Subject: Tracked bomb disposal robot for our field teams

Hello,

We clear suspect objects for airports, rail operators and police forces, and we build and repair our own field equipment. We need a tracked, remotely driven bomb disposal robot with front flippers, a folding arm with a gripper, and a camera on a mast. We would build 60 a year.

Two people must lift it out of a van, so aim for 40 kg. With the flippers forward it may be 1,100 mm long; stowed, it may be 700 mm wide and 700 mm high without the whip antennas. It must climb stairs of 180 mm rise and 280 mm going, and drive at 1.8 m/s on the level.

The arm must lift 6 kg at full reach straight ahead, and that reach must be at least 1.2 m from its shoulder. The jaws must open 160 mm at their tips and press with 220 N. People will fall against the camera mast: it must take a 200 N push at the top.

It has to run on the packs that we already own: 25.2 V, 10 Ah, 132 x 97 x 91 mm, 1.35 kg, good for 30 A, or 60 A for ten seconds. We want two hours of mixed work, and packs changed without tools.

It works in rain and mud and is hosed down afterwards, so IP65. One stop button must halt every drive while the cameras stay live, and the arm must not drop when power fails.

Parts and shop time should stay under 30,000 euros a robot, and all special tooling together under 60,000 euros. Our own mechanics will service it, with ordinary hand tools.

Regards,
Head of field equipment

## Design

**What the stairs and the load ask**

The stair's noses lie √(180² + 280²) = 333 mm apart, at 33 degrees. To stay level the tracks must always touch two noses, so they need more than 666 mm of straight contact. I add up the groups as I go and reach about 46 kg, so I size the drives for that and not for the 40 kg aimed at. On the stair each track pulls 46 x 9.81 x sin 33° / 2 = 123 N.

At full reach 6 kg weighs 59 N. The moments of load and arm set shoulder, waist and flippers.

**Tracks, and flippers that also brace the arm**

The main axles stand 580 mm apart. The flippers reach 264 mm further; turned 12.5 degrees down, their lower runs line up with the tracks and give 838 mm of contact, or 2.5 noses. A second pair at the rear would add nearly 5 kg and stretch the robot to about 1,200 mm, past the limit.

The track wheels have 30 teeth of 20 mm pitch, so they pull at a radius of 95.5 mm. The stair asks 123 x 0.0955 = 11.7 N m of each 300 W gearmotor, rated 15 and 40 at peak. At 180 rpm the belt moves 0.6 m x 3 = 1.8 m/s.

The front wheel runs free on the axle and is bolted to the flipper's root pulley, so both belts run without another motor. One 25 mm shaft of 7075 turns both flippers. With the arm stowed and the flippers ahead, lifting the front asks at most half the weight, 226 N x 0.264 m = 60 N m; the gearmotor gives 35 x 41/17 x 0.95 = 80. A friction clutch slips at 120 N m when the robot drops on its flippers. At that torque the plain shaft sees 39 MPa, and I estimate 120 at a keyway.

**Where the shoulder stands**

The shoulder stands 10 mm ahead of the front axle, so most of the reach lies beyond the nose. At mid-hull it would lose 300 mm. The price is tipping: arm and load pull forward with about 145 N m, while hull and wheels, some 29 kg centred 290 mm behind the axle, hold with 82. The flippers must brace the difference, about 63 N m, which is within their 80.

**Packs inside the track loops**

The track and flipper motors alone take 700 W / 25.2 V = 28 A before losses, so arm and electronics push the total past one pack's 30 A. I use two packs. The electronics fill 40,600 mm² of a 75,000 mm² tray, and the mast's support takes 7,400 more; two packs would take 25,600 and leave no room for screws and leads. So each pack sits in a case inside a track loop, behind a lid with four captive thumb screws, and plugs in as it slides home.

**An arm with its motors in the joints**

At full reach the arm itself asks about 67 N m of the shoulder, and the load 58.9 x 1.332 = 78: together 145. The elbow sees about 74. Driving the elbow by chain from the turret would save mass, but two straight runs inside a 46 mm bore leave a sprocket radius near 18 mm, or 74 / 0.018 = 4.1 kN of pull. The motor goes in the joint.

A size 20 actuator gives 52 N m, which suits waist and wrist, so these are bought complete. Shoulder and elbow use a size 25 strain wave set at 160:1, built into 88 mm drums. Gear housing, output hub, bearing nut and seal ring are the same in both, which doubles their batch and serves the price.

- Shoulder: 1.4 x 160 x 0.65 = 146 N m from the motor; the reducer allows 140 as a mean and 229 at peak.
- Elbow: 0.75 x 160 x 0.65 = 78 N m against 74.
- Waist: a 20 degree side slope asks 145 x sin 20° = 50 N m of 52. Its bearing takes 187 N m of tilt against 145.
- Wrist pitch: about 13 N m of 52. Roll: 6 kg held 25 mm off centre asks 1.5 of 15.

The spring brakes of shoulder and elbow each hold 1.3 N m at the motor; the shoulder asks no more than 145 / 160 = 0.9.

The arm tubes are 50 x 2 mm in 6061. At the upper tube's screw hole 145 N m gives about 45 MPa, and some three times that, 135, at the hole's edge. That is under the yield of about 240, but the life under repeated lifts is still to be worked out. Slit ends and clamp collars join them to 7075 fittings, so a bent tube is replaced without welding.

**Jaws that lock themselves**

Sliding jaws with a 160 mm opening would need guides wider than the 100 mm head. Pivoting jaws swing 42 degrees each and open 181 mm at the tips. A screw of 2 mm lead pulls them shut through four links. For 220 N on each jaw it pulls up to 2.37 kN, with the jaws wide open, which takes about 2.6 N m at a friction of 0.15; the gearmotor gives 3. The screw can't run back, so the grip needs no brake. Two rubber-faced ridges on each jaw bed a pipe.

**Which pieces earn a mould**

At 60 robots a year the tooling limit decides most processes. Ten equal wheel halves a robot make 600 a year, so they are moulded in PA6. The battery cases are moulded too, for their deep thin walls, and the tracks because rubber must cure round its aramid cord.

Nothing else that we make needs a mould. The hull is laser-cut and bent aluminium, welded, with the stub axles' seats bored in line afterwards. Most joint parts are turned or milled. Camera pods and the head's rear cover are nylon, built from powder.

**A mast on a lid that must open**

The mast is a 42 x 2 mm tube, set 73 mm left of the middle so that the folding elbow passes its top plate by about 7 mm. Its bolts pass through the hatch into a pad of the deck frame, carried by two knees. A push of 200 N bends the tube with 200 x 0.22 = 44 N m, or 18 MPa. The cleats beat at 1.8 / 0.04 = 45 Hz at full speed; I estimate the mast at 53 Hz with the hatch screwed down, to be tested.

**Leads, water and the stop button**

Power, bus and video run as three leads through the hollow joints and inside both tubes. At shoulder and elbow they bend on a fixed guide and only twist in the shaft. A slip ring feeds the gripper.

Foam gaskets are squeezed from 1.5 to 1 mm on metal stops, lip seals close most shafts, and a membrane vent evens out pressure. The own seals of the gripper's spindle bearings don't stop a hose's jet, so a lip seal like the shoulder's lies before the front one, which sits 8 mm back from the head's end to make room. The wrist's actuator is ordered sealed, like the waist's.

The stop button has two contacts. One opens the motor contactor; the other cuts a line that enables the track, flipper, arm and gripper drives and feeds the brakes of shoulder and elbow. Cameras and radios have their own supply. The mast camera's pan and tilt would stay live on it, so their motors are ordered with an enable input on the line that the button cuts.

**Building and servicing it**

The hull comes first, then the flipper shaft with its clutch, the track drives, belts and flippers. Tray, deck and hatch follow. The arm is built on the bench and set down on four M6 screws; the mast goes on last. Fuses, boards and track motors are reached through the hatch with the arm unfolded but still in place, and the mast must come off first. The elbow's drive board comes out only with the tube's end fitting.

**Check against the brief**

- Mass 40 kg: missed, at about 46 kg. With both packs out it is 46 - 2.7 = 43.3 kg; can you accept that for the lift?
- Two-person lift: to be tested. Four holds carry about 113 N each. At 23 mm over the deck the rear bars would have only 17 mm under them, enough for a strap or fingertips. So they stand 80 mm over it, with 116 mm between their legs, and leave a gloved hand at least 33 mm to the tracks, the mast and the folded arm. The left one's front leg stands 22 mm from the control antenna, axis to axis, and clears its foot by only about 6 mm, so the radio's range is to be tested too.
- Length 995 mm, width 627 mm, height 631 mm: met.
- Stairs: contact and torque suffice; grip to be tested.
- Speed 1.8 m/s: to be tested; the gearing gives it at 180 rpm.
- Reach: met, 1,332 mm level from the shoulder.
- 6 kg at full reach: to be tested, and for short lifts only, since 145 N m is over the reducer's mean limit of 140 and barely within the motor's 146; by the reducer's limit alone 5.6 kg could be lifted without a pause. The elbow's 74 of 78 is nearly as tight. Are short lifts enough for you? If not, the shoulder needs a larger reducer and motor. To the side I estimate 3 kg at full reach, or 6 kg out to 1.0 m, before it tips. The controller weighs the load by the shoulder's current and stops waist and reach short of tipping, at limits to be tested. It holds loads back from the nose until the flippers' encoder and motor current show that they are braced.
- Jaws: 181 mm, met; 220 N to be tested.
- Mast push: met for the tube, at 18 MPa of a yield of about 240, or 33 if the push comes at the camera's top, 0.4 m over the socket; the welded support is to be worked out with the lower strength beside its welds, and tested.
- Packs: they fit, and change without tools while the flippers point forward, if the lid is drawn back about 7 mm past the flipper belt's cleats. Two hours leave 504 / 2 = 252 W on average; to be tested.
- IP65: to be tested. The gripper's spindle has its lip seal and the wrist a sealed actuator.
- Ordinary hand tools: missed for two jobs, since the clutch nut and the joints' bearing nuts need special spanners. Can your mechanics add a hook and a peg spanner to their kit?
- Stop button: to be tested. The line that it cuts reaches every drive, with the gripper's and the mast camera's pan and tilt, while the cameras keep their supply.
- Arm held without power: met at shoulder and elbow, with 0.9 and 0.5 N m of the brakes' 1.3; the bought brakes of the wrist, the waist and the bracing flippers are to be tested.
- Price and tooling: not costed. Few moulds and shared joint parts serve them, but both limits stay open until parts, shop time and moulds are priced.

Other trade-offs: shoulder and elbow stop at 155 and 150 degrees, so the arm never lies quite straight. Under steady heavy load I estimate a drive board's bridge at 116 °C of its 125. That is too close for an estimate: it must be measured in your hottest weather, and the board's current lowered or its heat path widened if it runs hotter. The forearm's root has walls of only 1.3 mm between dowel and screw holes; their stress at the elbow's peak of 170 N m must be calculated before the root is made. The bought drives' lengths and the bearings' ratings must be checked against the units ordered.

The limits short of tipping and the check that the flippers are braced are settings of the controller, and have no shape in the model that follows. Both, and the motor stop, must pass their tests before its release.

design.py (build123d, millimetres) builds the pieces and their assembly, and ends with product, the parts list, where each made piece names the folder of its shop programs. Its other words: bodies: what moves as one, the first standing still; joins: how the copies of a body hold; joints: a tree, each at 0 in the pose drawn; loops: pins that close a linkage; couples: gears, screws, belts and cables; cables: drawn only; order: each copy with the way it comes from, and how far; show: about six seconds of the product at work; yearly: how many are made in a year; spec: the ratings, loads, sizes and flows of such a product; drives: what moves each axis; tools: tool points with their payload. Part 1 of 6:

FILE: design.py
"""Tracked bomb disposal robot with front flippers, a folding arm and a mast camera.

x runs to the robot's right, y forward, z up; the rear axle lies at y = 0.
"""

import functools
import math
from contextlib import contextmanager

from build123d import *


def polar(r, angle):
    return r * math.cos(math.radians(angle)), r * math.sin(math.radians(angle))


def bolt_circle(d, count, start=0):
    return [polar(d / 2, start + 360 * k / count) for k in range(count)]


def corners(x, y):
    return [(x, y), (-x, y), (-x, -y), (x, -y)]


# ---- Threads and fits
PITCH = {3: 0.5, 4: 0.7, 5: 0.8, 6: 1, 8: 1.25}
TAP_DRILL = {3: 2.5, 4: 3.3, 5: 4.2, 6: 5, 8: 6.8}
CLEAR = {3: 3.4, 4: 4.5, 5: 5.5, 6: 6.6, 8: 9}
HEAD_ROOM = {3: 6, 4: 8, 5: 9.5, 6: 11}
CLINCH_HOLE, LARGE_CLINCH_HOLE = 4.2, 8.7  # for M3 and M6 clinch nuts
FIT = 0.04  # play of a pilot, off the shaft
PRESS = 0.02  # grip of a bearing's seat, N7
EDGE = 0.5  # lead-in on turned edges
SHAFT_D, KEY_W, KEY_L, KEY_IN_SHAFT, KEY_IN_HUB = 20, 6, 18, 3.5, 2.8  # the rear axles, with DIN 6885 A keys
BEARINGS = {"698": (8, 19, 6), "6004": (20, 42, 12), "6005": (25, 47, 12), "6802": (15, 24, 5), "6805": (25, 37, 7), "6808": (40, 52, 7), "6905": (25, 42, 9), "6907": (35, 55, 10)}

# ---- Running gear; the sizes named _X are distances from the middle plane
WHEELBASE, AXLE_Z = 580, 104
TRACK_X, TRACK_W = 155, 95
TRACK_MID = TRACK_X + TRACK_W / 2
BELT_PITCH, WHEEL_TEETH, WHEEL_R = 20, 30, 94
CORD = WHEEL_TEETH * BELT_PITCH / (2 * math.pi) - WHEEL_R  # depth of the cords in the belt
CORD_T, CORD_EDGE, NOSE_W = 1, 2, 1  # the cord ply, the rubber beside it, and the grooves left by the mandrel's noses that it is wound on
BELT_T, TOOTH_R, GROOVE_R = 3.5, 4.8, 5.2
CLEAT_H, CLEAT_FOOT, CLEAT_TOP = 6.5, 10, 7
GUIDE_W, GUIDE_H = 10, 7  # rib that runs between the wheel halves
RIM_Z, RIM_W, CUP_BORE = 5.5, 40, 136  # the rim ends inside the belt's edge, so a root pulley can flex beside its flipper plate
WHEEL_WALL, WHEEL_RIB, WHEEL_RIBS, DRAFT = 2.5, 1.4, 10, math.tan(math.radians(0.6))
WEB_T, WHEEL_FLANGE_D, WHEEL_PILOT, WHEEL_RING_T = 3, 96, 68, 2
WHEEL_BOLTS, WHEEL_BUSH_D = bolt_circle(84, 6), 8
GATE_FLUTE_D, GATE_SINK = 6, 0.8  # a flute along one tooth keeps the gate's vestige off the belt
GATE_FLUTE_Y = WHEEL_R - GATE_SINK + GATE_FLUTE_D / 2
HUB_FLANGE_X = TRACK_MID - WEB_T
ROLLER_D, ROLLER_W, ROLLER_PITCH, ROLLER_COUNT = 36, 29.5, 60, 5
ROLLER_Z = AXLE_Z - WHEEL_R + ROLLER_D / 2
ROLLER_LANE = (9, 41)  # from the belt's middle outward: no teeth where the rollers run
PLASTIC_PRESS = 0.05  # grip of a bearing's seat in acetal
ROLLERS = [(k - (ROLLER_COUNT - 1) / 2) * ROLLER_PITCH for k in range(ROLLER_COUNT)]
RAIL_X, RAIL_T, RAIL_H, RAIL_L = 203, 8, 34, 270
ROLLER_X = RAIL_X + RAIL_T + 1.6  # on a washer
SHELF_X, SHELF_T, SHELF_FINGER, SHELF_GAP = 137, 5, 33, 40

# ---- Hull
HULL_X, SIDE_T, TUB_T, TUB_BEND_R = 145, 4, 2, 3
INSIDE_X = HULL_X - SIDE_T
REAR_Y, NOSE_Y, FLOOR_Z, NOSE_RAKE = -40, 660, 55, 40
DECK_Z, FRAME_T, FRAME_RIM, GASKET_T, DECK_T = 172, 6, 14, 1, 2
FOAM_T, STOP_D = 1.5, {3: 6, 4: 8, 6: 16}  # each gasket, of closed-cell EPDM, is squeezed by a third, down to stops of GASKET_T round its screws
FRAME_Z = DECK_Z - DECK_T - GASKET_T - FRAME_T
EAR_R = AXLE_Z - FLOOR_Z
HANDLE_FEET, HANDLE_D, HANDLE_H = (-33, 125), 12, 80  # a gloved hand closes round it, between the tracks and the folded arm
DECK_SCREW_X = HULL_X - FRAME_RIM / 2
HANDLE_SCREWS = [(s * DECK_SCREW_X, y) for s in (1, -1) for y in HANDLE_FEET]
SEAM_Y, SEAM, CROSS_BAR = 378, 0.5, (363, 399)  # the hatch ends where the plinth begins
CROSS_RIB_Y, CROSS_RIB_H, CROSS_RIB_T = 378, 25, 4  # under the cross bar, which holds the plinth down
HATCH_SCREWS = [(s * DECK_SCREW_X, y) for s in (1, -1) for y in (36, 193, 282)] + [(s * x, CROSS_BAR[0] + FRAME_RIM / 2) for s in (1, -1) for x in (46, DECK_SCREW_X)] + [(s * 46, HANDLE_FEET[0]) for s in (1, -1)]
DECK_SCREWS = [(s * DECK_SCREW_X, y) for s in (1, -1) for y in (390, 481, 653)]
BAR_YS, BAR_W, BAR_H, BAR_L = (70, 350), 10, 8, 236  # floor bars
TRAY_W, TRAY_L, TRAY_T = 250, 300, 2
TRAY_Y, TRAY_Z = sum(BAR_YS) / 2, FLOOR_Z + TUB_T + BAR_H
TRAY_SCREW_XS = (-108, -24, 108)
TRAY_UNITS = {  # x, y, length, width, height
    "Motor controller": (45, 110, 140, 64, 28),
    "Contactor": (-82, 165, 42, 40, 45),
    "Fuse holder": (-66, 203, 72, 30, 16),
    "Pack diodes": (-50, 338, 72, 22, 14),
    "Brake chopper": (2, 157, 44, 22, 14),
    "Arm fuse": (76, 157, 50, 20, 16),
    "Computer": (52, 300, 100, 72, 30),
    "Control radio": (-62, 246, 70, 50, 18),
    "Video radio": (-62, 299, 70, 50, 18),
}
UNIT_EAR, UNIT_EAR_T, SOCKET = 5, 2, (10, 14, 6)
UNIT_SOCKETS = {  # keyed sockets in a row on top, from left to right
    "Motor controller": ("supply", "left track", "flippers", "encoder", "bus", "arm", "right track"),
    "Contactor": ("out", "coil", "in"),
    "Fuse holder": ("left pack", "switch", "right pack", "board", "motors"),
    "Pack diodes": ("left pack", "left out", "right out", "right pack"),
    "Brake chopper": ("rail", "resistor"),
    "Arm fuse": ("in", "precharge", "waist", "trunk"),
    "Computer": ("tether", "control radio", "video radio", "supply"),
    "Control radio": ("antenna", "supply", "data"),
    "Video radio": ("antenna", "supply", "data"),
}
RESISTOR, RESISTOR_AT, RESISTOR_EAR_T, RESISTOR_SCREWS = (38, 25, 12), (200, 135), 2, [(15, 0), (-15, 0)]  # SOT-227, inside the right side plate, which takes its heat
BOARD_T = 1.6
POWER_BOARD, POWER_BOARD_AT, POWER_BOARD_HOLES = (120, 84), (52, 214), corners(55, 37) + [(0, 37), (0, -37)]
POWER_PLUGS = {
    "battery": (-53, 22), "stop": (-54, 6), "coil": (-54, -8), "precharge": (-54, -21),
    "bus": (-40, -36), "rear camera": (-25, -36), "rear lamps": (-12, -36), "mast": (14, -36), "arm": (30, -36), "turret camera": (44, -36),
    "control radio": (-42, 36), "video radio": (-29, 36), "front camera": (-14, 36), "front lamps": (12, 36), "computer": (36, 36),
}
DRIVE_BOARD, DRIVE_BOARD_HOLES = (54, 34), [(23, 12.5), (-23, -12.5)]
DRIVE_PLUGS = {"trunk in": (-24, 9.5), "trunk out": (24, -9.5), "motor": (-4, -14), "brake and encoder": (12, -13.6), "bus in": (-23.6, -2.5), "bus out": (23.6, 2.5)}
DRIVE_TAILS = ("trunk in", "trunk out", "motor")  # soldered in; the others are low plugs
STANDOFF_H, PLUG_H = 6, 7.3  # a mated JST GH plug
THERMAL_PAD, THERMAL_PAD_AT, THERMAL_GAP = (30, 18, 5), (-3, -2), 4  # under each drive board's bridge, squeezed to its gap to the metal
LAMP_BAR_L, LAMP_BAR_H, LAMP_BAR_T = 276, 48, 14
REAR_LAMP_Z, NOSE_LAMP_Z = 99, 128
LAMP_X, LAMP_D, LAMP_DEPTH, LAMP_RISE = 93, 24, 10, 5
LAMP_BAR_SCREWS, LAMP_BAR_HEAD = corners(110, 17) + [(30, -17), (-30, -17)], 7
WINDOW_L, WINDOW_H, WINDOW_T = 76, 30, 3
CAMERA_W, CAMERA_H, CAMERA_L = 32, 24, 22
CASE_Y, CASE_Z, CASE_L, CASE_H, CASE_DEPTH, CASE_WALL, CASE_NOTCH = 395, 110, 166, 106, 93, 2.2, 12.5
CASE_DRAFT, CASE_LEAD = 1, 14
CASE_SCREWS, LID_SCREWS, LID_T = corners(73, 24), corners(77, 47), 6
CASE_FOOT_D, LIMITER_D, LIMITER_FLANGE_T, LID_THREAD = 9, 6, 0.8, 2
PACK, PACK_SOCKET, PACK_SOCKET_FLANGE = (132, 97), (30, 14, 10), (40, 24, 2)
HOOK_X, HOOK_Y, HOOK_T, HOOK_W, HOOK_RISE, HOOK_REACH, HOOK_FEET = 118, 592, 10, 16, 65, 50, (-7, 7)
FOOT_X, FOOT, FOOT_SCREWS = 124, (42, 56, 5), corners(14, 22)  # takes a hook's load into the deck frame
GRIP_D, GRIP_L = 17, 90
PANEL_PARTS = {"Stop button": (-100, 235, 22), "Main switch": (-100, 290, 22), "Charge socket": (-100, 340, 22)}  # x, y, thread
VENT_AT = (-62, 340)  # the sealed hull breathes through its membrane

# ---- Track drive
GEARMOTOR_PILOT, GEARMOTOR_SHAFT, GEARMOTOR_SHOULDER, GEARMOTOR_REACH = 40, 12, 4, 30
TRACK_MOTOR = [(62, 50), (60, 48), (56, 16), (40, 12)]  # diameter and length of two planetary stages, outer-rotor motor, brake and encoder
TRACK_MOTOR_SWING = 20  # it goes in shaft first, and its back is swung down beside the other's
GEARMOTOR_BOLTS = bolt_circle(52, 4, 45)
MOTOR_PLATE, MOTOR_PLATE_T, TENSION_BOLTS, TENSION = (56, 84), 8, corners(20, 35), 3
KEY_WAYS, KEY_WAY_D = bolt_circle(2 * math.hypot(*TENSION_BOLTS[0]), 2, 90), 6.5  # a hex key reaches the tension bolts through the wheel
FLANGE_T, MOUNT_T, HOUSING_FLANGE_D, HOUSING_D, HOUSING_END_X = 8, 6, 98, 51, 203  # the flange seals the tension slots over their whole travel
REAR_BEARING_XS = (150, 181)
REAR_HUB_END_X, REAR_KEY_X = 226, 214
JACK_Y, JACK_BLOCK, JACK_BOLTS = 59, (12, 30, 9), [(0, 9.5), (0, -9.5)]

# ---- Front axle and flippers
STUB_BOLTS, STUB_FLANGE_D, STUB_PILOT, STUB_END_X = bolt_circle(66, 6, 30), 80, 54, 266
STUB_BORE, STUB_SEAL, NUT_RING_BORE = 27, (25, 35, 7), 44
FRONT_BEARING_XS = (165, 251)
STUB_SEAT_X, STUB_SEAT_D = HULL_X - 1, 82  # bored and faced in line after welding
FRONT_HUB_END_X = FRONT_BEARING_XS[1] + BEARINGS["6907"][2]
FLIPPER_X, FLIPPER_L, TIP_R, TIP_W = 256, 264, 32, 42
PULLEY_X = FLIPPER_X - RIM_Z
FLIPPER_PLATE_X, FLIPPER_PLATE_T, DISC_T, DISC_R = 299, 4, 1.2, 92
FLIPPER_END_X = FLIPPER_PLATE_X + FLIPPER_PLATE_T + DISC_T
GUIDE_X, GUIDE_T = FLIPPER_X - 3, 2.5  # the tip wheel's flange and the slide's lips
TIP_BEARING_XS = (257, 288)
SLIDE_ENDS, SLIDE_RIBS, SLIDE_WALL, SLIDE_LIP, SLIDE_PLAY = (63, 238), (104, 214), 4, 7, 0.2
SLIDE_HAUNCH, SLIDE_ROOT_SCREW, SLIDE_GAP = 13, 79, 3  # the rails' root ends: their thickness, their own screw, and their gap to the pulley
END_FLOAT = 0.3  # of each flipper hub
FLIPPER_BOLTS, FLIPPER_PILOT, CAP_D, CAP_T = bolt_circle(50, 6, 30), 38, 70, 5
FLIPPER_SHAFT_D, FLIPPER_KEY_X, CLUTCH_KEY_X = 25, 286, -114
FLIPPER_KEY, FLIPPER_HUB_KEY = dict(length=36, width=8, depth=4), dict(width=8, depth=3.3)  # DIN 6885 A
BUSH_D, BUSH_L, BUSH_FLANGE_D, BUSH_FLANGE_T = 28, 20, 35, 1.5  # ISO 3547
FLIPPER_MODULE, FLIPPER_TEETH, FLIPPER_PINION_TEETH, FLIPPER_GEAR_W, FLIPPER_PINION_W = 2, 41, 17, 12, 17
PINION_Y = WHEELBASE - FLIPPER_MODULE * (FLIPPER_TEETH + FLIPPER_PINION_TEETH) / 2
PINION_HOUSING_X, PINION_HOUSING_R, PINION_DOWELS = 92, 24, bolt_circle(58, 2, 90)
PINION_X, PINION_BEARING_XS, PINION_JOURNAL = 103.5, (PINION_HOUSING_X, 123), 25.01  # an m5 seat
PINION_BORE, PINION_REACH, PINION_KEY = 14, 38, dict(width=5, depth=2.3)  # the gearmotor's shaft, with a DIN 6885 A key
FLIPPER_MOTOR = [(62, 80), (60, 42), (56, 18), (40, 12)]  # three planetary stages, flat motor, brake, encoder
SPACER_L = PULLEY_X - TRACK_MID - WEB_T
CLUTCH_D, CLUTCH_SEAT, CLUTCH_THREAD, CLUTCH_FACE, CLUTCH_L, CLUTCH_SET_Z, LINING_T = 66, 41, 40, 21, 55.5, 12.5, 2
CLUTCH_NECK, CLUTCH_FLATS, PRESSURE_T, SPRING_H = 38, 35, 3, 3.5

# ---- Mast
MAST_AT, MAST_D, MAST_WALL, MAST_L = (-73, 96), 42, 2, 262
SOCKET_FLANGE_D, SOCKET_FLANGE_T, SOCKET_D, SOCKET_L, SOCKET_SCREW = 86, 6, 48, 60, 32
MAST_PINS, MAST_INSERT = (SOCKET_SCREW - SOCKET_FLANGE_T, MAST_L - SOCKET_SCREW + SOCKET_FLANGE_T), (24, 12)  # bore and length of the rings that hold their threads
MAST_BOLTS = bolt_circle(70, 4, 45)
MAST_PAD_X, MAST_PAD_YS, MAST_PAD_BORE = -38, (58, 140), 40  # a pad of the deck frame reaches in under the mast
KNEE_YS, KNEE_T, KNEE_TOE, KNEE_HOLE = (63.5, 135), 3, 8, 31  # two knees carry it
MAST_PLATE_D, MAST_PLATE_T = 132, 6
MAST_PLATE_BORE, SOCKET_BORE = 58, 36
MAST_TOP_Z = DECK_Z + 2 * SOCKET_FLANGE_T + MAST_L
PTZ_BOLTS, PTZ_D, PTZ_SEAM, PTZ_FLOOR, PTZ_TILT, PTZ_HEAD = bolt_circle(124, 4, 20), 115, 34, 96, 146, (74, 80, 54)
PTZ_FLANGE_T, PTZ_SKIRT_D, PTZ_SKIRT_H = 7, 123, 16
ANTENNAS = {"Control antenna": (-120, 122), "Video antenna": (-61, 173)}

# ---- Arm
WAIST_Y, SHOULDER_Z = 590, 286
PLINTH_W, PLINTH_H, PLINTH_CORNER, PLINTH_HEAD = 204, 20, 16, 10
PLINTH_BOLT_XS, PLINTH_BOLT_YS = (36, 80), (390, 649)
PLINTH_BOLTS = [(s * x, y) for s in (1, -1) for x, y in zip(PLINTH_BOLT_XS, PLINTH_BOLT_YS)]
PLINTH_Z = DECK_Z + PLINTH_H
PLINTH_WALL, O_RING, O_RING_GROOVE = 2.5, (102, 4), (6, 2.6)  # a sponge ring, soft enough for the thin deck, on the groove's inner wall
# The wrist's actuator is 79 long: its output stands out by 11; bearing, gear and motor fill the drum; brake and encoder reach into the head as its tail
ACTUATOR_D, ACTUATOR_L, ACTUATOR_TAIL, ACTUATOR_PILOT, ACTUATOR_WALL, ACTUATOR_BORE = 78, 49, 19, 52, 8, 16
ACTUATOR_BOLTS = bolt_circle(66, 4, 45)
# The waist's actuator, of the hat type for its large bearing, is 88 long: its flange stands on the plinth; gear, motor, brake, encoder and drive hang into the hull
WAIST_D, WAIST_FLANGE_T, WAIST_PILOT, WAIST_L, WAIST_OUTPUT_D, WAIST_OUTPUT_Z, WAIST_SPIGOT = 95, 17, 74, 68, 58, 20, 24
WAIST_BOLTS, WAIST_OUTPUT_BOLTS = bolt_circle(85, 8, 22.5), bolt_circle(46, 12)
TURNTABLE_BOLTS = WAIST_OUTPUT_BOLTS[2:-1]  # the shoulder's leg stands over the other three
OUTPUT_D, OUTPUT_Z, OUTPUT_RECESS, OUTPUT_PCD = 45, 11, 2, 30  # output flanges of shoulder, elbow and wrist
OUTPUT_BOLTS = bolt_circle(OUTPUT_PCD, 8, 22.5)
DOWEL_PCD, DOWEL_PLAY = 32, 0.02  # dowels carry what friction can't at the shoulder and elbow
OUTPUT_DOWELS = bolt_circle(DOWEL_PCD, 4)
TURNTABLE_XS, TURNTABLE_W, TURNTABLE_T = (-48, 40), 84, 12
TURNTABLE_Z = PLINTH_Z + WAIST_OUTPUT_Z
LEG_T, LEG_BOLT_YS = 12, (-33, -15, 15, 33)
CHEEK_T, CHEEK_BOLT_YS, TURRET_CAMERA_AT = 6, (-26, 26), (72, -13)
UPPER_L, FORE_L, TUBE_DROP = 575, 590, 58
UPPER_ANGLE, FORE_ANGLE, HEAD_ANGLE = 4.5, 3.5, -4
UPPER_X, FORE_X, HEAD_X = 72, 127, 33
TUBE_D, TUBE_WALL, SLIT_W, SLIT_L, TUBE_PIN = 50, 2, 1.5, 36, 44
SPIGOT_D, SPIGOT_L, SPIGOT_BORE = TUBE_D - 2 * TUBE_WALL, 50, 40
BOSS_D, BOSS_FLAT, PLUG_NOSE, PLUG_L, ROOT_NOSE, ROOT_L, FLAT_RUNOUT = 52, 14, 8, 62, 56, 46, 0.6
PLUG_BOLTS, PLUG_CABLE, CABLE_WAY = [(u, v) for u in (12, 52) for v in (10, -10)], 32, 12  # along and across the tube
PLUG_DOWELS, PLUG_POCKET = (12, 52), (24, 30, 32)
LOOM_HOLE = 14  # where trunk and motor lead pass together
COLLAR_D, COLLAR_L, LUG_W, LUG_TOP, COLLAR_SCREW = 56, 22, 28, 49, 40
LINK_R, LINK_T, LINK_WEB, LINK_COVER_T = 42, 14, 6, 1.5
LINK_COVER_SCREWS = [(0, 33), (28, -18), (-32, -70)]

# ---- Shoulder and elbow drives, along their axes from the outer face of the crossed roller bearing
DRUM_D, SPLINE_D, SPLINE_BOLTS, MOTOR_BOLTS = 88, 85, bolt_circle(75, 12), bolt_circle(78, 4, 45)
ROLLER_BEARING, ROTOR_BEARING_SEAT = (40, 65, 10), 24 - PRESS / 2
RING_Z, RING_TOP, CUP_Z, LEDGE_Z, SPLINE_Z, BRACKET_Z, STATOR_Z = 1, 8, -12, -14, -34, -44, -56
SKIRT, NIP = 2, 0.15  # by NIP the seal ring reaches the crossed roller bearing before it reaches the housing
HUB_SHOULDER_D, HUB_THREAD, HUB_PITCH, HUB_THREAD_Z = 46, 40, 0.75, 2
BEARING_NUT_L, BEARING_NUT_SLOT = OUTPUT_Z - 0.3, (4, 1.5)
STATOR_D, ROTOR_BORE, WINDING, SHOULDER_STACK, ELBOW_STACK = 70, 40, 4, 20, 10
MOTOR_ROOM, MOTOR_WALL, BRAKE_PILOT_L = 5, 5, 2.5
READER_D, READER_SEAT, MAGNET_BORE, MAGNET_ZS = 41, 1, 26, (3, 5)  # the ring encoder; the magnet's faces are measured from the reader's seat
BRAKE_D, BRAKE_L, BRAKE_BOLTS, ROTOR_SEAT, ROTOR_FLAT = 56, 14, bolt_circle(47, 3, 90), 14, 6.3
BRAKE_BORE, BRAKE_HUB_ZS = 36, (3, 11.5)
SHOULDER_X = UPPER_X + BOSS_FLAT - OUTPUT_Z + OUTPUT_RECESS
ELBOW_X = FORE_X - BOSS_FLAT - OUTPUT_Z + OUTPUT_RECESS
CAP_FLANGE_T, SHOULDER_CAP_D, ELBOW_CAP_D = 3, 70, 62
SLEEVE_D, SLEEVE_WALL, SLEEVE_EDGE = 9, 0.5, 0.3
GUIDE_THROAT, GUIDE_FLARE, GUIDE_FLANGE_T = 7, 7, 1
CONNECTOR, CONNECTOR_EDGE, CONNECTOR_Y = (24, 9, 7), 1.2, -16.5  # of each motor's lead, mated; it lies on the cable guide

# ---- Head, along the gripper from the wrist axis
SHELL_W, SHELL_H, SHELL_WALL, SHELL_R, SHELL_REAR, SHELL_FRONT = 100, 90, 2.5, 10, -100, 44
HEAD_PLATE_T, HEAD_WEB, HEAD_SCREW_X, REAR_PLATE_Z, HEAD_DOWELS = 10, 3, 33, -72, [(-20, 32), (-20, -32)]
HEAD_PLATE_ZS = (SHELL_REAR, REAR_PLATE_Z, SHELL_FRONT - HEAD_PLATE_T)
COVER_W, COVER_H, COVER_L, COVER_R, COVER_WALL = 99, 84, 92, 18, 2
COVER_SCREWS = [(-38, 22), (-38, -22), (38, 22)]
POD_W, POD_H, POD_L, POD_FLANGE_W, POD_FLANGE_T, POD_SCREWS = 42, 40, 58, 57, 4, [(25, 15), (-25, -15)]
TOP_POD_Z, CHIN_POD_Z, POD_LEAD_Y = -66, -8, 11
POD_WAY_Y = -12  # where the lead rises behind the camera
HEAD_WAY_X, HEAD_WAY, JUNCTION, JUNCTION_Z = -37, 10, (18, 24, 18), -50
HEAD_DRIVE, WRIST_DRIVE_AT, ROLL_DRIVE_AT = (36, 22, 10), (-5, -6), (-10, -27)  # under the shell's roof, and behind the roll motor plate
SMALL_MOTOR_PILOT, SMALL_MOTOR_REACH, SMALL_MOTOR_BOLTS = 16, 22, bolt_circle(26, 4, 45)
GRIP_MOTOR = [(32, 37), (31, 20), (30, 28)]  # three planetary stages, flat motor, encoder with drive
ROLL_MOTOR = [(32, 43), (31, 20), (32, 14), (26, 10)]  # four planetary stages, flat motor, thin brake, encoder
SMALL_SHAFT, SMALL_KEY = 8, dict(width=3.06, depth=1.4)  # DIN 6885 A, keyway 3 D10: the hub slides on, and a set screw holds it
ROLL_MODULE, ROLL_TEETH, ROLL_PINION_TEETH, ROLL_GEAR_W, ROLL_MOTOR_ANGLE = 1, 54, 18, 9, -100 / 3
ROLL_MOTOR_AT = polar(ROLL_MODULE * (ROLL_TEETH + ROLL_PINION_TEETH) / 2, ROLL_MOTOR_ANGLE)
ROLL_GEAR_Z = REAR_PLATE_Z - 1 - ROLL_GEAR_W
ROLL_JOURNAL_L, WRIST_DRUM_T = 9.5, 4
NEEDLE_BEARING_BORE = 8  # shaft diameter, inside the needles
NEEDLE_BEARING_OD = 12  # outside diameter, once pressed in
NEEDLE_BEARING_L = 8  # width
NEEDLE_BEARING_NEEDLE = 1.5  # needle diameter
NEEDLE_BEARING_N = 15  # needles
NEEDLE_BEARING_WALL = 0.5  # cup wall
SPINDLE_D, SPINDLE_BORE, SPINDLE_REAR, GRIP_MOTOR_Z, PALM_Z, PALM_D = 40, 33, -87, 16, 51, 60
SPINDLE_BEARING_SEAT = 52 - PRESS
SPINDLE_SEAL, SPINDLE_SINK = (45, 58, 7), 8  # the lip seal before the front bearing, which lies that deep behind the shell's end
PALM_BOLTS = corners(*polar(25, 60))
FORK_D, FORK_T, FORK_GAP, FORK_FLOOR, FORK_END = 84, 32, 18.2, 60, 110
SCREW_D, SCREW_LEAD, SCREW_Z, SCREW_COLLAR_Z, SCREW_END, SCREW_SET_Z = 10, 2, 22.6, 42, 86, 26
SCREW_COLLAR_D, SCREW_SEAL, THRUST_WASHER = 19.5, (SCREW_D, 16, 4), (11, 20, 1.5)
PIVOT_X, PIVOT_Z, CRANK, JAW_SWING, JAW_T, CRANK_T = 31, 99, 21, 42, 18, 10
NUT_PIN_X, LINK_L, GRIP_LINK_T, PAD_T, PAD_FROM, JAW_L = 13, 24, 3, 3, 83, 123
SHOE_W, SHOE_T, RIDGE_W, HEEL_H, TOE_H, SHOE_SCREWS = 28, 3, 8, 2, 4, [(0, -6), (0, 6)]
SHOE_X, SHOE_Y = PAD_T + TOE_H + SHOE_T - PIVOT_X, (PAD_FROM + JAW_L) / 2  # its back and its middle, on the closed jaw
CRANK_AT = polar(CRANK, 180 + JAW_SWING / 2)  # on the closed jaw
CRANK_X, CRANK_Z = PIVOT_X + CRANK_AT[0], PIVOT_Z - CRANK_AT[1]  # with the jaws open
NUT_Z = CRANK_Z - math.sqrt(LINK_L**2 - (NUT_PIN_X - CRANK_X) ** 2)
NUT_STROKE = -2 * CRANK_AT[1]

# ---- Cables
MAIN_D, PACK_D, FEED_D, CORE_D = 6, 4.6, 3.4, 2.2  # single cores of 10, 4, 2.5 and 1.5 mm2
TRACK_LEAD_D, FLIPPER_LEAD_D = 9, 6.5  # three phases of 2.5 and 0.75 mm2 with the brake's and encoder's wires, in a braid
MULTI_D, HYBRID_D, LEAD_D, THIN_D = 6, 4.5, 3, 2.5  # sheathed, with all their cores
RIBBON_T = 1  # a ring encoder's flat lead
TURRET_LEADS = dict(zip(("camera", "turret camera", "bus", "trunk"), zip(bolt_circle(7, 4, 45), (LEAD_D, LEAD_D, THIN_D, CORE_D))))  # place in the waist, and diameter

BASE = (Align.CENTER, Align.CENTER, Align.MIN)
TOP = (Align.CENTER, Align.CENTER, Align.MAX)


# ================================================================ Features


def profile(*points, edge=EDGE):
    """Half section for a revolve about z, from (diameter, z) corners. Outer corners get a chamfer of edge, or of a third number."""
    at = [Vector(p[0] / 2, 0, p[1]) for p in points]
    sense = sum(a.cross(b).Y for a, b in zip(at, at[1:] + at[:1]))
    out = []
    for k, here in enumerate(at):
        before, after = at[k - 1] - here, at[(k + 1) % len(at)] - here
        square = abs(before.normalized().dot(after.normalized())) < 0.01
        size = points[k][2] if len(points[k]) > 2 else edge * (square and min(before.length, after.length) >= 2.5 * edge)
        if size and here.X and after.cross(before).Y * sense > 0:
            out += [here + before.normalized() * size, here + after.normalized() * size]
        else:
            out.append(here)
    return Face(Wire.make_polygon(out))


def ring_profile(bore, outside, low, high, edge=EDGE):
    return profile((bore, low), (outside, low), (outside, high), (bore, high), edge=edge)


def top(points, z):
    """Places for holes that are drilled down from z."""
    return [Pos(x, y, z) for x, y in points]


def under(points, z):
    """Places for holes that are drilled up from z."""
    return [Pos(x, y, z) * Rot(180, 0, 0) for x, y in points]


def facing(point, way):
    return Location(Plane(point, z_dir=way))


def cut_holes(places, *points):
    tool = Solid.revolve(profile((0, 0), *points, edge=0), 360, Axis.Z)
    with Locations(*places):
        add(tool, mode=Mode.SUBTRACT)


def drill(places, d, depth, point=False):
    cut_holes(places, (d, 0), (d, -depth), (0, -depth - 0.3 * d * point))


def bore_seat(places, d, depth):
    """A bore with a lead-in."""
    cut_holes(places, (d + 2 * EDGE, 0), (d, -EDGE), (d, -depth), (0, -depth))


def counterbore(places, m, head, depth):
    cut_holes(places, (HEAD_ROOM[m], 0), (HEAD_ROOM[m], -head), (CLEAR[m], -head), (CLEAR[m], -depth), (0, -depth))


def countersink(places, m, depth):
    mouth = 2.24 * m
    cut_holes(places, (mouth, 0), (CLEAR[m], (CLEAR[m] - mouth) / 2), (CLEAR[m], -depth), (0, -depth))


def tap_blind(places, m, depth):
    """A thread of that depth, over three pitches of tap drill."""
    core, end = TAP_DRILL[m], depth + 3 * PITCH[m]
    cut_holes(places, (m, 0), (m, -depth), (core, -depth), (core, -end), (0, -end - 0.3 * core))


def hub_keyway(bore, low, high, width=KEY_W, depth=KEY_IN_HUB):
    with Locations((0, 0, low)):
        Box(bore / 2 + depth, width, high - low, align=(Align.MIN, Align.CENTER, Align.MIN), mode=Mode.SUBTRACT)


def shaft_keyway(d, z, length=KEY_L, width=KEY_W, depth=KEY_IN_SHAFT):
    with BuildSketch(Plane((d / 2 - depth, 0, z), x_dir=(0, 0, 1), z_dir=(1, 0, 0))) as slot:
        SlotOverall(length, width)
    extrude(slot.sketch, depth + 1, mode=Mode.SUBTRACT)


def gear_outline(module, teeth):
    """Involute spur teeth, 20 degrees, with 0.05 module of backlash; one tooth points along x."""
    pitch = module * teeth / 2
    base, tip, root = pitch * math.cos(math.radians(20)), pitch + module, pitch - 1.25 * module
    involute = lambda r: math.degrees(math.tan(math.acos(base / r)) - math.acos(base / r))
    half = lambda r: 90 / teeth - math.degrees(0.025 * module / pitch) + involute(pitch) - involute(r)
    low = max(base, root + 0.35 * module)
    flank = [(r, half(r)) for r in (low, (low + tip) / 2 - 0.2 * module, tip)]
    foot = half(low) + math.degrees(0.15 * module / root)
    edges = []
    for k in range(teeth):
        mid, step = 360 * k / teeth, 360 / teeth
        rise, fall = [polar(r, mid - a) for r, a in flank], [polar(r, mid + a) for r, a in reversed(flank)]
        edges += [Edge.make_line(polar(root, mid - foot), rise[0]), Edge.make_three_point_arc(*rise), Edge.make_three_point_arc(rise[-1], polar(tip, mid), fall[0])]
        edges += [Edge.make_three_point_arc(*fall), Edge.make_line(fall[-1], polar(root, mid + foot)), Edge.make_line(polar(root, mid + foot), polar(root, mid + step - foot))]
    return Face(Wire(edges))


def belt_outline(r1, r2, length):
    """What a belt encloses on two wheels, the first at the origin and the second on +x."""
    turn = 90 - math.degrees(math.asin((r1 - r2) / length))
    a, b = Vector(polar(r1, turn)), Vector(polar(r2, turn)) + Vector(length, 0)
    c, d = Vector(b.X, -b.Y), Vector(a.X, -a.Y)
    return Face(Wire([Edge.make_three_point_arc(a, (-r1, 0), d), Edge.make_line(d, c), Edge.make_three_point_arc(c, (length + r2, 0), b), Edge.make_line(b, a)]))


def belt_stations(r1, r2, length, shift=0):
    """A place on the belt's inner face for each tooth, with x pointing out of the loop; the first lies shift pitches from -x."""
    lean = math.asin((r1 - r2) / length)
    run, p1, p2 = length * math.cos(lean), r1 + CORD, r2 + CORD
    wrap1, wrap2 = p1 * (math.pi / 2 + lean), p2 * (math.pi / 2 - lean)
    half = wrap1 + run + wrap2
    count, places = 2 * round(half / BELT_PITCH), []
    for k in range(count):
        way = 2 * half * (k + shift) / count
        s, sense = (way, 1) if way <= half else (2 * half - way, -1)
        angle = math.degrees(math.pi - min(s, wrap1) / p1 - max(s - wrap1 - run, 0) / p2)
        share = min(max(s - wrap1, 0) / run, 1)
        x, y = polar(r1 + (r2 - r1) * share, angle)
        places.append(Pos(x + length * share, sense * y) * Rot(0, 0, sense * angle))
    return places


# ================================================================ Hull


def tub_line(inset):
    """Corners of the tub's section, as (y, z), that far inside its skin."""
    mitre = inset * math.tan(math.radians(22.5))
    return [(REAR_Y + inset, FRAME_Z), (REAR_Y + inset, FLOOR_Z + inset), (NOSE_Y - NOSE_RAKE - mitre, FLOOR_Z + inset), (NOSE_Y - inset, FLOOR_Z + NOSE_RAKE + mitre), (NOSE_Y - inset, FRAME_Z)]


LAMP_WALL_HOLES = [(x, y, CLINCH_HOLE) for x, y in LAMP_BAR_SCREWS] + [(s * LAMP_X, LAMP_RISE, 8) for s in (1, -1)]
CAMERA_CUTOUT = (CAMERA_W + 4, CAMERA_H + 4, 2)


def make_tub():
    with BuildPart() as tub:
        with BuildSketch(Plane.YZ):
            with BuildLine():
                FilletPolyline(*tub_line(0), radius=TUB_BEND_R + TUB_T)
                FilletPolyline(*tub_line(TUB_T), radius=TUB_BEND_R)
                Line(tub_line(0)[0], tub_line(TUB_T)[0])
                Line(tub_line(0)[-1], tub_line(TUB_T)[-1])
            make_face()
        extrude(amount=INSIDE_X, both=True)
        for y, z in ((REAR_Y + TUB_T, REAR_LAMP_Z), (NOSE_Y, NOSE_LAMP_Z)):
            with BuildSketch(Plane((0, y, z), x_dir=(1, 0, 0), z_dir=(0, -1, 0))):
                with Locations((0, LAMP_RISE)):
                    RectangleRounded(*CAMERA_CUTOUT)
                for x, up, d in LAMP_WALL_HOLES:
                    with Locations((x, up)):
                        Circle(d / 2)
            extrude(amount=TUB_T, mode=Mode.SUBTRACT)
    return tub.part


def side_plate(flipper_motor):
    """Lies in x (forward) and y (up), about the rear axle."""
    with BuildPart() as plate:
        with BuildSketch():
            Polygon(*[(y, z - AXLE_Z) for y, z in [(REAR_Y, FRAME_Z), (REAR_Y, FLOOR_Z), (NOSE_Y - NOSE_RAKE, FLOOR_Z), (NOSE_Y, FLOOR_Z + NOSE_RAKE), (NOSE_Y, FRAME_Z)]], align=None)
            with Locations((-TENSION, 0)):
                Circle(EAR_R - 1)
            SlotCenterToCenter(2 * TENSION, GEARMOTOR_PILOT + 0.5, mode=Mode.SUBTRACT)
            with Locations(*TENSION_BOLTS):
                SlotCenterToCenter(2 * TENSION, 6, mode=Mode.SUBTRACT)
        extrude(amount=SIDE_T)
        at = lambda points, y, z=0: top([(y + u, z + v) for u, v in points], SIDE_T)
        drill(at([(0, 0)], WHEELBASE), STUB_PILOT, SIDE_T)
        drill(under([(WHEELBASE, 0)], 0) if flipper_motor else at([(0, 0)], WHEELBASE), STUB_SEAT_D, HULL_X - STUB_SEAT_X)
        if flipper_motor:
            drill(at(PINION_DOWELS, PINION_Y), 5 + DOWEL_PLAY, SIDE_T)
        else:
            drill(at(RESISTOR_SCREWS, RESISTOR_AT[0], RESISTOR_AT[1] - AXLE_Z), 4, SIDE_T)
        drill(at(STUB_BOLTS, WHEELBASE) + at(TENSION_BOLTS if flipper_motor else [], PINION_Y), CLEAR[5], SIDE_T)
        drill(at([(0, 0)], CASE_Y, CASE_Z - AXLE_Z), CASE_LEAD, SIDE_T)  # battery lead
        drill(at(CASE_SCREWS, CASE_Y, CASE_Z - AXLE_Z) + at(JACK_BOLTS, JACK_Y), 4, SIDE_T)
    return plate.part


def make_right_side_plate():
    return side_plate(False)


def make_left_side_plate():
    return side_plate(True)


def deck_rim():
    """The rim and cross bar on which hatch and deck lie, with the mast's pad, and an ear for each inner screw of the hooks and each front bolt of the plinth."""
    with BuildSketch() as rim:
        with Locations((0, (REAR_Y + NOSE_Y) / 2)):
            RectangleRounded(2 * HULL_X, NOSE_Y - REAR_Y, 2)
        for low, high in ((REAR_Y + FRAME_RIM, CROSS_BAR[0]), (CROSS_BAR[1], PLINTH_BOLT_YS[1] - 10)):
            with Locations((0, (low + high) / 2)):
                RectangleRounded(2 * (HULL_X - FRAME_RIM), high - low, 6, mode=Mode.SUBTRACT)
        with Locations(*[(s * FOOT_X, HOOK_Y + y) for s in (1, -1) for x, y in FOOT_SCREWS if x > 0]):
            SlotCenterToCenter(2 * FOOT_SCREWS[0][0], FRAME_RIM)
        with Locations(*[(x, y - 3) for x, y in PLINTH_BOLTS if y > WAIST_Y]):
            Circle(13)
        with Locations((1 - HULL_X, MAST_PAD_YS[0])):
            RectangleRounded(MAST_PAD_X + HULL_X - 1, MAST_PAD_YS[1] - MAST_PAD_YS[0], 4, align=Align.MIN)
        with Locations(MAST_AT):
            Circle(MAST_PAD_BORE / 2, mode=Mode.SUBTRACT)
        with Locations((ANTENNAS["Control antenna"][0], sum(MAST_PAD_YS) / 2)):
            RectangleRounded(22, KNEE_YS[1] - KNEE_YS[0] - 2 * KNEE_T, 8, mode=Mode.SUBTRACT)
    return rim.sketch


HOOK_SCREWS = [(s * FOOT_X + x, HOOK_Y + y) for s in (1, -1) for x, y in FOOT_SCREWS]
RIM_SCREWS = HATCH_SCREWS + HANDLE_SCREWS + DECK_SCREWS + HOOK_SCREWS
MAST_FOOT_BOLTS = [(MAST_AT[0] + x, MAST_AT[1] + y) for x, y in MAST_BOLTS]
FRAME_BOLTS = PLINTH_BOLTS + MAST_FOOT_BOLTS


def make_deck_frame():
    with BuildPart() as frame:
        extrude(deck_rim(), FRAME_T)
        drill(top(RIM_SCREWS, FRAME_T), 4, FRAME_T)
        drill(top(FRAME_BOLTS, FRAME_T), LARGE_CLINCH_HOLE, FRAME_T)
    return frame.part


def make_cross_rib():
    with BuildPart() as rib:
        Box(2 * INSIDE_X, CROSS_RIB_T, CROSS_RIB_H, align=(Align.CENTER, Align.MIN, Align.MAX))
    return rib.part


def make_mast_knee():
    """Welded under the mast's pad and down the side plate; x runs inward from that plate, y up from the pad. Its corner and foot clear the hull's welds.
    On two of them, with the hatch screwed down, the mast rocks at 53 Hz; the cleats beat at 45 at full speed."""
    weld = 5
    reach, drop = INSIDE_X + MAST_PAD_X - weld, FRAME_Z - FLOOR_Z - TUB_T - weld
    with BuildPart() as knee:
        with BuildSketch():
            Polygon((weld, 0), (0, -weld), (0, -drop), (KNEE_TOE, -drop), (reach, -KNEE_TOE), (reach, 0), align=None)
            with Locations((KNEE_HOLE, -KNEE_HOLE)):
                Circle(KNEE_HOLE / 2, mode=Mode.SUBTRACT)
        extrude(amount=KNEE_T / 2, both=True)
    return knee.part


def make_deck_gasket():
    with BuildPart() as gasket:
        extrude(deck_rim(), FOAM_T)
        drill(top(RIM_SCREWS, FOAM_T), STOP_D[4], FOAM_T)
        drill(top(FRAME_BOLTS, FOAM_T), STOP_D[6], FOAM_T)
    return gasket.part


def deck_sheet(low, high):
    with BuildSketch() as outline:
        with Locations((0, (low + high) / 2)):
            RectangleRounded(2 * HULL_X, high - low, 2)
    return outline.sketch


def make_deck():
    with BuildPart() as deck:
        extrude(deck_sheet(SEAM_Y, NOSE_Y), DECK_T)
        drill(top(DECK_SCREWS + HOOK_SCREWS, DECK_T), CLEAR[4], DECK_T)
        drill(top(PLINTH_BOLTS, DECK_T), CLEAR[6], DECK_T)
        drill(top([(0, WAIST_Y)], DECK_T), WAIST_D + 1, DECK_T)
    return deck.part


def make_hatch():
    """Lifts off once the mast is unbolted, and opens the way to fuses, boards and track motors while the arm stays on."""
    with BuildPart() as hatch:
        extrude(deck_sheet(REAR_Y, SEAM_Y - SEAM), DECK_T)
        drill(top(HATCH_SCREWS + HANDLE_SCREWS, DECK_T), CLEAR[4], DECK_T)
        drill(top(MAST_FOOT_BOLTS, DECK_T), CLEAR[6], DECK_T)
        drill(top([MAST_AT, VENT_AT, *ANTENNAS.values()], DECK_T), 12.3, DECK_T)
        for x, y, d in PANEL_PARTS.values():
            drill(top([(x, y)], DECK_T), d + 0.3, DECK_T)  # IEC 60947-5-1 D22
    return hatch.part


def make_floor_bar():
    with BuildPart() as bar:
        Box(BAR_L, BAR_W, BAR_H, align=BASE)
        drill(top([(x, 0) for x in TRAY_SCREW_XS], BAR_H), 4, BAR_H)
    return bar.part


def make_roller_shelf():
    with BuildPart() as shelf:
        with BuildSketch():
            Rectangle(RAIL_X - SHELF_X, RAIL_L, align=(Align.MIN, Align.CENTER))
            with Locations(*[(RAIL_X - SHELF_X, (a + b) / 2) for a, b in zip(ROLLERS, ROLLERS[1:])]):
                RectangleRounded(2 * SHELF_FINGER, SHELF_GAP, 10, mode=Mode.SUBTRACT)  # mud falls through
        extrude(amount=SHELF_T)
    return shelf.part


RAIL_AXLES = [(y, ROLLER_Z - FLOOR_Z + RAIL_H / 2) for y in ROLLERS]


def make_roller_rail():
    with BuildPart() as rail:
        with BuildSketch():
            Rectangle(RAIL_L, RAIL_H)
            with Locations(*[((a + b) / 2, -RAIL_H / 2) for a, b in zip(ROLLERS, ROLLERS[1:])]):
                Circle(22, mode=Mode.SUBTRACT)
        extrude(amount=RAIL_T)
        drill(top(RAIL_AXLES, RAIL_T), 6, RAIL_T)
    return rail.part


def unit_screws(name):
    x, y, length, *_ = TRAY_UNITS[name]
    return [(x + s * (length / 2 + UNIT_EAR), y) for s in (1, -1)]


TRAY_SCREWS = [(x, BAR_YS[0]) for x in TRAY_SCREW_XS[1:]] + [(x, BAR_YS[1]) for x in TRAY_SCREW_XS[::2]]
UNIT_SCREWS = [at for name in TRAY_UNITS for at in unit_screws(name)]
TRAY_NUTS = UNIT_SCREWS + [(POWER_BOARD_AT[0] + x, POWER_BOARD_AT[1] + y) for x, y in POWER_BOARD_HOLES]


def make_tray():
    with BuildPart() as tray:
        with BuildSketch():
            with Locations((0, TRAY_Y)):
                RectangleRounded(TRAY_W, TRAY_L, 8)
            with Locations((MAST_PAD_X + 2, MAST_PAD_YS[1] + 3)):
                RectangleRounded(TRAY_W, TRAY_L, 6, align=Align.MAX, mode=Mode.SUBTRACT)  # passes the mast's pad
            with Locations(POWER_BOARD_AT):
                RectangleRounded(POWER_BOARD[0] - 4, POWER_BOARD[1] - 22, 8, mode=Mode.SUBTRACT)
            for x, y, length, width, _ in TRAY_UNITS.values():
                with Locations((x, y)):
                    RectangleRounded(length - 10, width - 10, 4, mode=Mode.SUBTRACT)
        extrude(amount=TRAY_T)
        drill(top(TRAY_SCREWS, TRAY_T), CLEAR[4], TRAY_T)
        drill(top(TRAY_NUTS, TRAY_T), CLINCH_HOLE, TRAY_T)
    return tray.part

def make_lamp_bar():
    lamps = [(s * LAMP_X, LAMP_RISE) for s in (1, -1)]
    with BuildPart() as bar:
        with BuildSketch():
            RectangleRounded(LAMP_BAR_L, LAMP_BAR_H, 6)
            with Locations((0, LAMP_RISE)):
                RectangleRounded(CAMERA_W + 0.3, CAMERA_H + 0.3, 3.5, mode=Mode.SUBTRACT)
        extrude(amount=LAMP_BAR_T)
        with BuildSketch(Plane.XY.offset(LAMP_BAR_T)):
            with Locations((0, LAMP_RISE)):
                RectangleRounded(WINDOW_L + 0.6, WINDOW_H + 0.6, 4)
        extrude(amount=-WINDOW_T, mode=Mode.SUBTRACT)
        with BuildSketch():  # pockets in the back
            with Locations((59, 0), (-59, 0)):
                RectangleRounded(38, LAMP_BAR_H - 5, 5.5)
            with Locations((125, 0), (-125, 0)):
                RectangleRounded(21, LAMP_BAR_H - 5, 5.5)
            for x, length in ((0, 48), (LAMP_X - 1, 24), (1 - LAMP_X, 24)):
                with Locations((x, -15.5)):
                    RectangleRounded(length, 12, 5.5)
        extrude(amount=LAMP_BAR_T - 2, mode=Mode.SUBTRACT)
        with BuildSketch():  # and behind the window
            with Locations((28, LAMP_RISE), (-28, LAMP_RISE)):
                RectangleRounded(20, 33, 5.5)
        extrude(amount=LAMP_BAR_T - WINDOW_T - 2, mode=Mode.SUBTRACT)
        with Locations(*LAMP_BAR_SCREWS):
            Cylinder(STOP_D[3] / 2, GASKET_T, align=TOP)
        drill(top(lamps, LAMP_BAR_T), LAMP_D + 0.2, LAMP_DEPTH)
        drill(top(lamps, LAMP_BAR_T), 16, LAMP_BAR_T)
        counterbore(top(LAMP_BAR_SCREWS, LAMP_BAR_T), 3, LAMP_BAR_HEAD, LAMP_BAR_T + GASKET_T)
    return bar.part


def make_lamp_gasket():
    with BuildPart() as gasket:
        with BuildSketch():
            RectangleRounded(LAMP_BAR_L, LAMP_BAR_H, 6)
            RectangleRounded(LAMP_BAR_L - 12, LAMP_BAR_H - 12, 3, mode=Mode.SUBTRACT)
            with Locations(*LAMP_BAR_SCREWS):
                Circle(STOP_D[3])
        extrude(amount=FOAM_T)
        drill(top(LAMP_BAR_SCREWS, FOAM_T), STOP_D[3] + 0.2, FOAM_T)
    return gasket.part


def make_window():
    with BuildPart() as window:
        with BuildSketch():
            RectangleRounded(WINDOW_L, WINDOW_H, 4)
        extrude(amount=WINDOW_T)
    return window.part


def case_outline(inset):
    """Its corners are drawn in, to make room for the lid's screw bosses."""
    with BuildSketch() as outline:
        Rectangle(CASE_L - 2 * inset, CASE_H - 2 * (CASE_NOTCH + inset))
        Rectangle(CASE_L - 2 * (CASE_NOTCH + inset), CASE_H - 2 * inset)
        fillet(outline.vertices().filter_by(lambda p: abs(p.X) + abs(p.Y) < (CASE_L + CASE_H) / 2 - 2 * (CASE_NOTCH + inset) + 0.1), 2 + inset)
        fillet(outline.vertices().filter_by(lambda p: abs(p.X) + abs(p.Y) > (CASE_L + CASE_H) / 2 - CASE_NOTCH - 2 * inset - 0.1), 6 - inset)
    return outline.sketch


def case_body(inset):
    """The drafted box that lies so far inside the case's skin."""
    with BuildPart() as body:
        extrude(Pos(0, 0, inset) * case_outline(inset), CASE_DEPTH - inset)
        draft(body.faces().sort_by(Axis.Z)[1:-1], Plane((0, 0, CASE_DEPTH), z_dir=(0, 0, -1)), CASE_DRAFT)
        fillet(body.edges().group_by(Axis.Z)[0], 3.2 - inset)
    return body.part


def make_battery_case():
    inside, outside = case_body(CASE_WALL), case_body(0)
    with BuildPart() as case:
        add(outside)
        with BuildSketch(Plane.XY.offset(CASE_DEPTH)):
            RectangleRounded(CASE_L + 1, CASE_H + 1, 6)
        extrude(amount=-CASE_WALL)
        with Locations(*top(LID_SCREWS, CASE_DEPTH)):
            Cone(4.2, 4.3, 9, align=TOP)
        add(inside, mode=Mode.SUBTRACT)
        with Locations(*CASE_SCREWS):
            Cylinder(CASE_FOOT_D / 2, GASKET_T, align=TOP)
        drill(top(LID_SCREWS, CASE_DEPTH), 5, 9)
        drill(top(CASE_SCREWS, CASE_WALL), LIMITER_D + 0.2, CASE_WALL + GASKET_T)  # the screws clamp through bushes, not through the plastic
        drill(top([(0, 0)], CASE_WALL), CASE_LEAD + 6, CASE_WALL)
    return case.part


def make_case_gasket():  # between the case and the hull
    with BuildPart() as gasket:
        with BuildSketch():
            RectangleRounded(CASE_L - 6, 62, 4)
            RectangleRounded(CASE_L - 34, 46, 6, mode=Mode.SUBTRACT)
        extrude(amount=FOAM_T)
        drill(top(CASE_SCREWS, FOAM_T), CASE_FOOT_D + 0.2, FOAM_T)
    return gasket.part


def make_lid_gasket():  # seals the case and pads the pack
    with BuildPart() as gasket:
        with BuildSketch():
            RectangleRounded(CASE_L, CASE_H, 6)
            RectangleRounded(PACK[0] - 12, PACK[1] - 12, 6, mode=Mode.SUBTRACT)
        extrude(amount=FOAM_T)
        drill(top(LID_SCREWS, FOAM_T), STOP_D[4] + 0.2, FOAM_T)
    return gasket.part


def make_battery_lid():
    """Its front edge follows the front wheel."""
    with BuildPart() as lid:
        with BuildSketch() as outline:
            with Locations((-CASE_L / 2, 0)):
                Rectangle(CASE_L + 24, CASE_H, align=(Align.MIN, Align.CENTER))
            with Locations((WHEELBASE - CASE_Y, 0)):
                Circle(WHEEL_R + 7, mode=Mode.SUBTRACT)
            fillet(outline.vertices(), 3)
        extrude(amount=LID_T)
        with BuildSketch(Plane.XY.offset(LID_T)):
            with Locations((-48, 0)):
                RectangleRounded(16, 88, 6)  # finger groove
            with Locations((-69, 0)):
                RectangleRounded(14, 48, 6)
            with Locations((18, 0)):
                RectangleRounded(100, 88, 8)
        extrude(amount=-4, mode=Mode.SUBTRACT)
        with Locations(*LID_SCREWS):
            Cylinder(STOP_D[4] / 2, GASKET_T, align=TOP)
        drill(top(LID_SCREWS, LID_T), 4, LID_THREAD)  # keeps the waisted screws in the lid
        drill(under(LID_SCREWS, -GASKET_T), CLEAR[4], GASKET_T + LID_T - LID_THREAD)
    return lid.part


def make_hook():
    """Carries a front grip; x points away from the hull."""
    bend = 34
    with BuildPart() as hook:
        with BuildSketch():
            with Locations((bend - HOOK_W / 2, HOOK_RISE + HOOK_W / 2 - bend)):
                Circle(bend)
                Circle(bend - HOOK_W, mode=Mode.SUBTRACT)
                Rectangle(bend, bend, align=(Align.MAX, Align.MIN), mode=Mode.INTERSECT)
            Rectangle(HOOK_W, HOOK_RISE + HOOK_W / 2 - bend, align=(Align.CENTER, Align.MIN))
            Polygon((-12, 0), (12, 0), (12, 18), (HOOK_W / 2, 26), (-HOOK_W / 2, 26), (-12, 18), align=None)
            with Locations((bend - HOOK_W / 2, HOOK_RISE)):
                Rectangle(HOOK_REACH + HOOK_W / 2 - bend, HOOK_W, align=(Align.MIN, Align.CENTER))
            with Locations((HOOK_REACH, HOOK_RISE)):
                Circle(HOOK_W / 2)
        extrude(amount=HOOK_T / 2, both=True)
        drill(top([(HOOK_REACH, HOOK_RISE)], HOOK_T / 2), CLEAR[6], HOOK_T)
        tap_blind([facing((x, 0, 0), (0, -1, 0)) for x in HOOK_FEET], 5, 11)
    return hook.part


def make_hook_foot():
    with BuildPart() as foot:
        with BuildSketch():
            RectangleRounded(*FOOT[:2], 5)
        extrude(amount=FOOT[2])
        drill(top(FOOT_SCREWS, FOOT[2]), CLEAR[4], FOOT[2])
        countersink(under([(HOOK_X - FOOT_X + x, 0) for x in HOOK_FEET], 0), 5, FOOT[2])
    return foot.part


def make_grip():
    with BuildPart() as grip:
        revolve(profile((0, 0), (GRIP_D, 0), (GRIP_D, GRIP_L, 2), (0, GRIP_L)), Axis.Z)
        tap_blind(under([(0, 0)], 0), 6, 17)
    return grip.part


# ================================================================ Running gear; round pieces have z outward along their axle


def cord_ply(r2, length, width):
    """Aramid cord, wound on the mould's mandrel at 1.4 mm pitch; drawn as one ply"""
    with BuildPart() as ply:
        with BuildSketch():
            add(belt_outline(WHEEL_R + CORD + CORD_T / 2, r2 + CORD + CORD_T / 2, length))
            add(belt_outline(WHEEL_R + CORD - CORD_T / 2, r2 + CORD - CORD_T / 2, length), mode=Mode.SUBTRACT)
        extrude(amount=width / 2 - CORD_EDGE, both=True)
    return ply.part


def track(r2, length, width, lane=None):
    """A belt with a lane has a guide rib too."""
    stations, ply = belt_stations(WHEEL_R, r2, length), cord_ply(r2, length, width)
    with BuildPart() as belt:
        with BuildSketch():
            add(belt_outline(WHEEL_R + BELT_T, r2 + BELT_T, length))
            with Locations(*stations[::2]):
                Polygon((BELT_T - 1, -CLEAT_FOOT / 2), (BELT_T + CLEAT_H, -CLEAT_TOP / 2), (BELT_T + CLEAT_H, CLEAT_TOP / 2), (BELT_T - 1, CLEAT_FOOT / 2), align=None)
            with BuildSketch(mode=Mode.SUBTRACT):
                add(belt_outline(WHEEL_R, r2, length))
                with Locations(*stations):
                    Circle(TOOTH_R, mode=Mode.SUBTRACT)
                with Locations(*belt_stations(WHEEL_R, r2, length, 0.5)):
                    Rectangle(2 * CORD - CORD_T, NOSE_W)
        extrude(amount=width / 2, both=True)
        if lane:
            extrude(Pos(0, 0, lane[0]) * belt_outline(WHEEL_R, r2, length), lane[1] - lane[0], dir=(0, 0, 1), mode=Mode.SUBTRACT)
            with BuildSketch():
                add(belt_outline(WHEEL_R + CORD, r2 + CORD, length))
                add(belt_outline(WHEEL_R - GUIDE_H, r2 - GUIDE_H, length), mode=Mode.SUBTRACT)
            extrude(amount=GUIDE_W / 2, both=True)
        add(ply, mode=Mode.SUBTRACT)
    return belt.part


FLIPPER_BELT_W = FLIPPER_PLATE_X - FLIPPER_X - 0.5
MAIN_BELT, FLIPPER_BELT = (WHEEL_R, WHEELBASE, TRACK_W), (TIP_R + TOOTH_R, FLIPPER_L, FLIPPER_BELT_W)


def make_main_track():  # 65 cords of 22 kN stiffness each: the peak pull of 419 N stretches them 0.03 %
    return track(*MAIN_BELT, ROLLER_LANE)


def make_flipper_track():
    return track(*FLIPPER_BELT)


def wheel_channel():
    """The rooms between cup, toothed rim and ribs, open toward the web."""
    depth = RIM_W - WHEEL_WALL
    floor, lean, cup, rim = RIM_Z + depth, DRAFT * depth, CUP_BORE / 2 + WHEEL_WALL, WHEEL_R - WHEEL_WALL
    with BuildPart() as channel:
        revolve(profile((2 * (cup - DRAFT * RIM_W), RIM_Z), (2 * rim, RIM_Z), (2 * (rim - lean), floor), (2 * (cup - DRAFT * WHEEL_WALL), floor), edge=0), Axis.Z)
        with Locations(*top(bolt_circle(2 * WHEEL_R, WHEEL_TEETH), RIM_Z)):
            Cone(GROOVE_R + WHEEL_WALL, GROOVE_R + WHEEL_WALL + lean, depth, align=BASE, mode=Mode.SUBTRACT)
        for k in range(WHEEL_RIBS):
            with BuildSketch(Plane.YZ.rotated((0, 0, 360 * k / WHEEL_RIBS)).offset(cup - 1)) as rib:
                Polygon((-WHEEL_RIB / 2, RIM_Z), (WHEEL_RIB / 2, RIM_Z), (WHEEL_RIB / 2 + lean, floor), (-WHEEL_RIB / 2 - lean, floor), align=None)
            extrude(rib.sketch, rim - cup, mode=Mode.SUBTRACT)
    return channel.part


def make_wheel_half():
    """Two, web to web, make a wheel; one alone is a flipper's root pulley."""
    end, cup, channel = RIM_Z + RIM_W, CUP_BORE + 2 * WHEEL_WALL, wheel_channel()
    with BuildPart() as wheel:
        revolve(profile((WHEEL_PILOT + 0.2, 0), (cup - 2 * DRAFT * end, 0), (cup - 2 * DRAFT * RIM_W, RIM_Z), (2 * WHEEL_R, RIM_Z), (2 * (WHEEL_R - DRAFT * RIM_W), end), (CUP_BORE, end),
                        (CUP_BORE - 2 * DRAFT * (end - WEB_T), WEB_T), (WHEEL_PILOT + 0.2, WEB_T), edge=0), Axis.Z)
        fillet(wheel.edges().filter_by(GeomType.CIRCLE).filter_by_position(Axis.Z, WEB_T, WEB_T).sort_by(SortBy.RADIUS)[-1], 1.2)
        with Locations(*top(bolt_circle(2 * WHEEL_R, WHEEL_TEETH), RIM_Z)):
            Cone(GROOVE_R, GROOVE_R + DRAFT * RIM_W, RIM_W, align=BASE, mode=Mode.SUBTRACT)
        with Locations((0, GATE_FLUTE_Y, RIM_Z)):
            Cone(GATE_FLUTE_D / 2, GATE_FLUTE_D / 2 + DRAFT * RIM_W, RIM_W, align=BASE, mode=Mode.SUBTRACT)
        add(channel, mode=Mode.SUBTRACT)
        drill(top(WHEEL_BOLTS, WEB_T), WHEEL_BUSH_D + 0.2, WEB_T)  # the screws clamp through bushes, not through the nylon
        drill(top(KEY_WAYS, WEB_T), KEY_WAY_D, WEB_T)
    return wheel.part
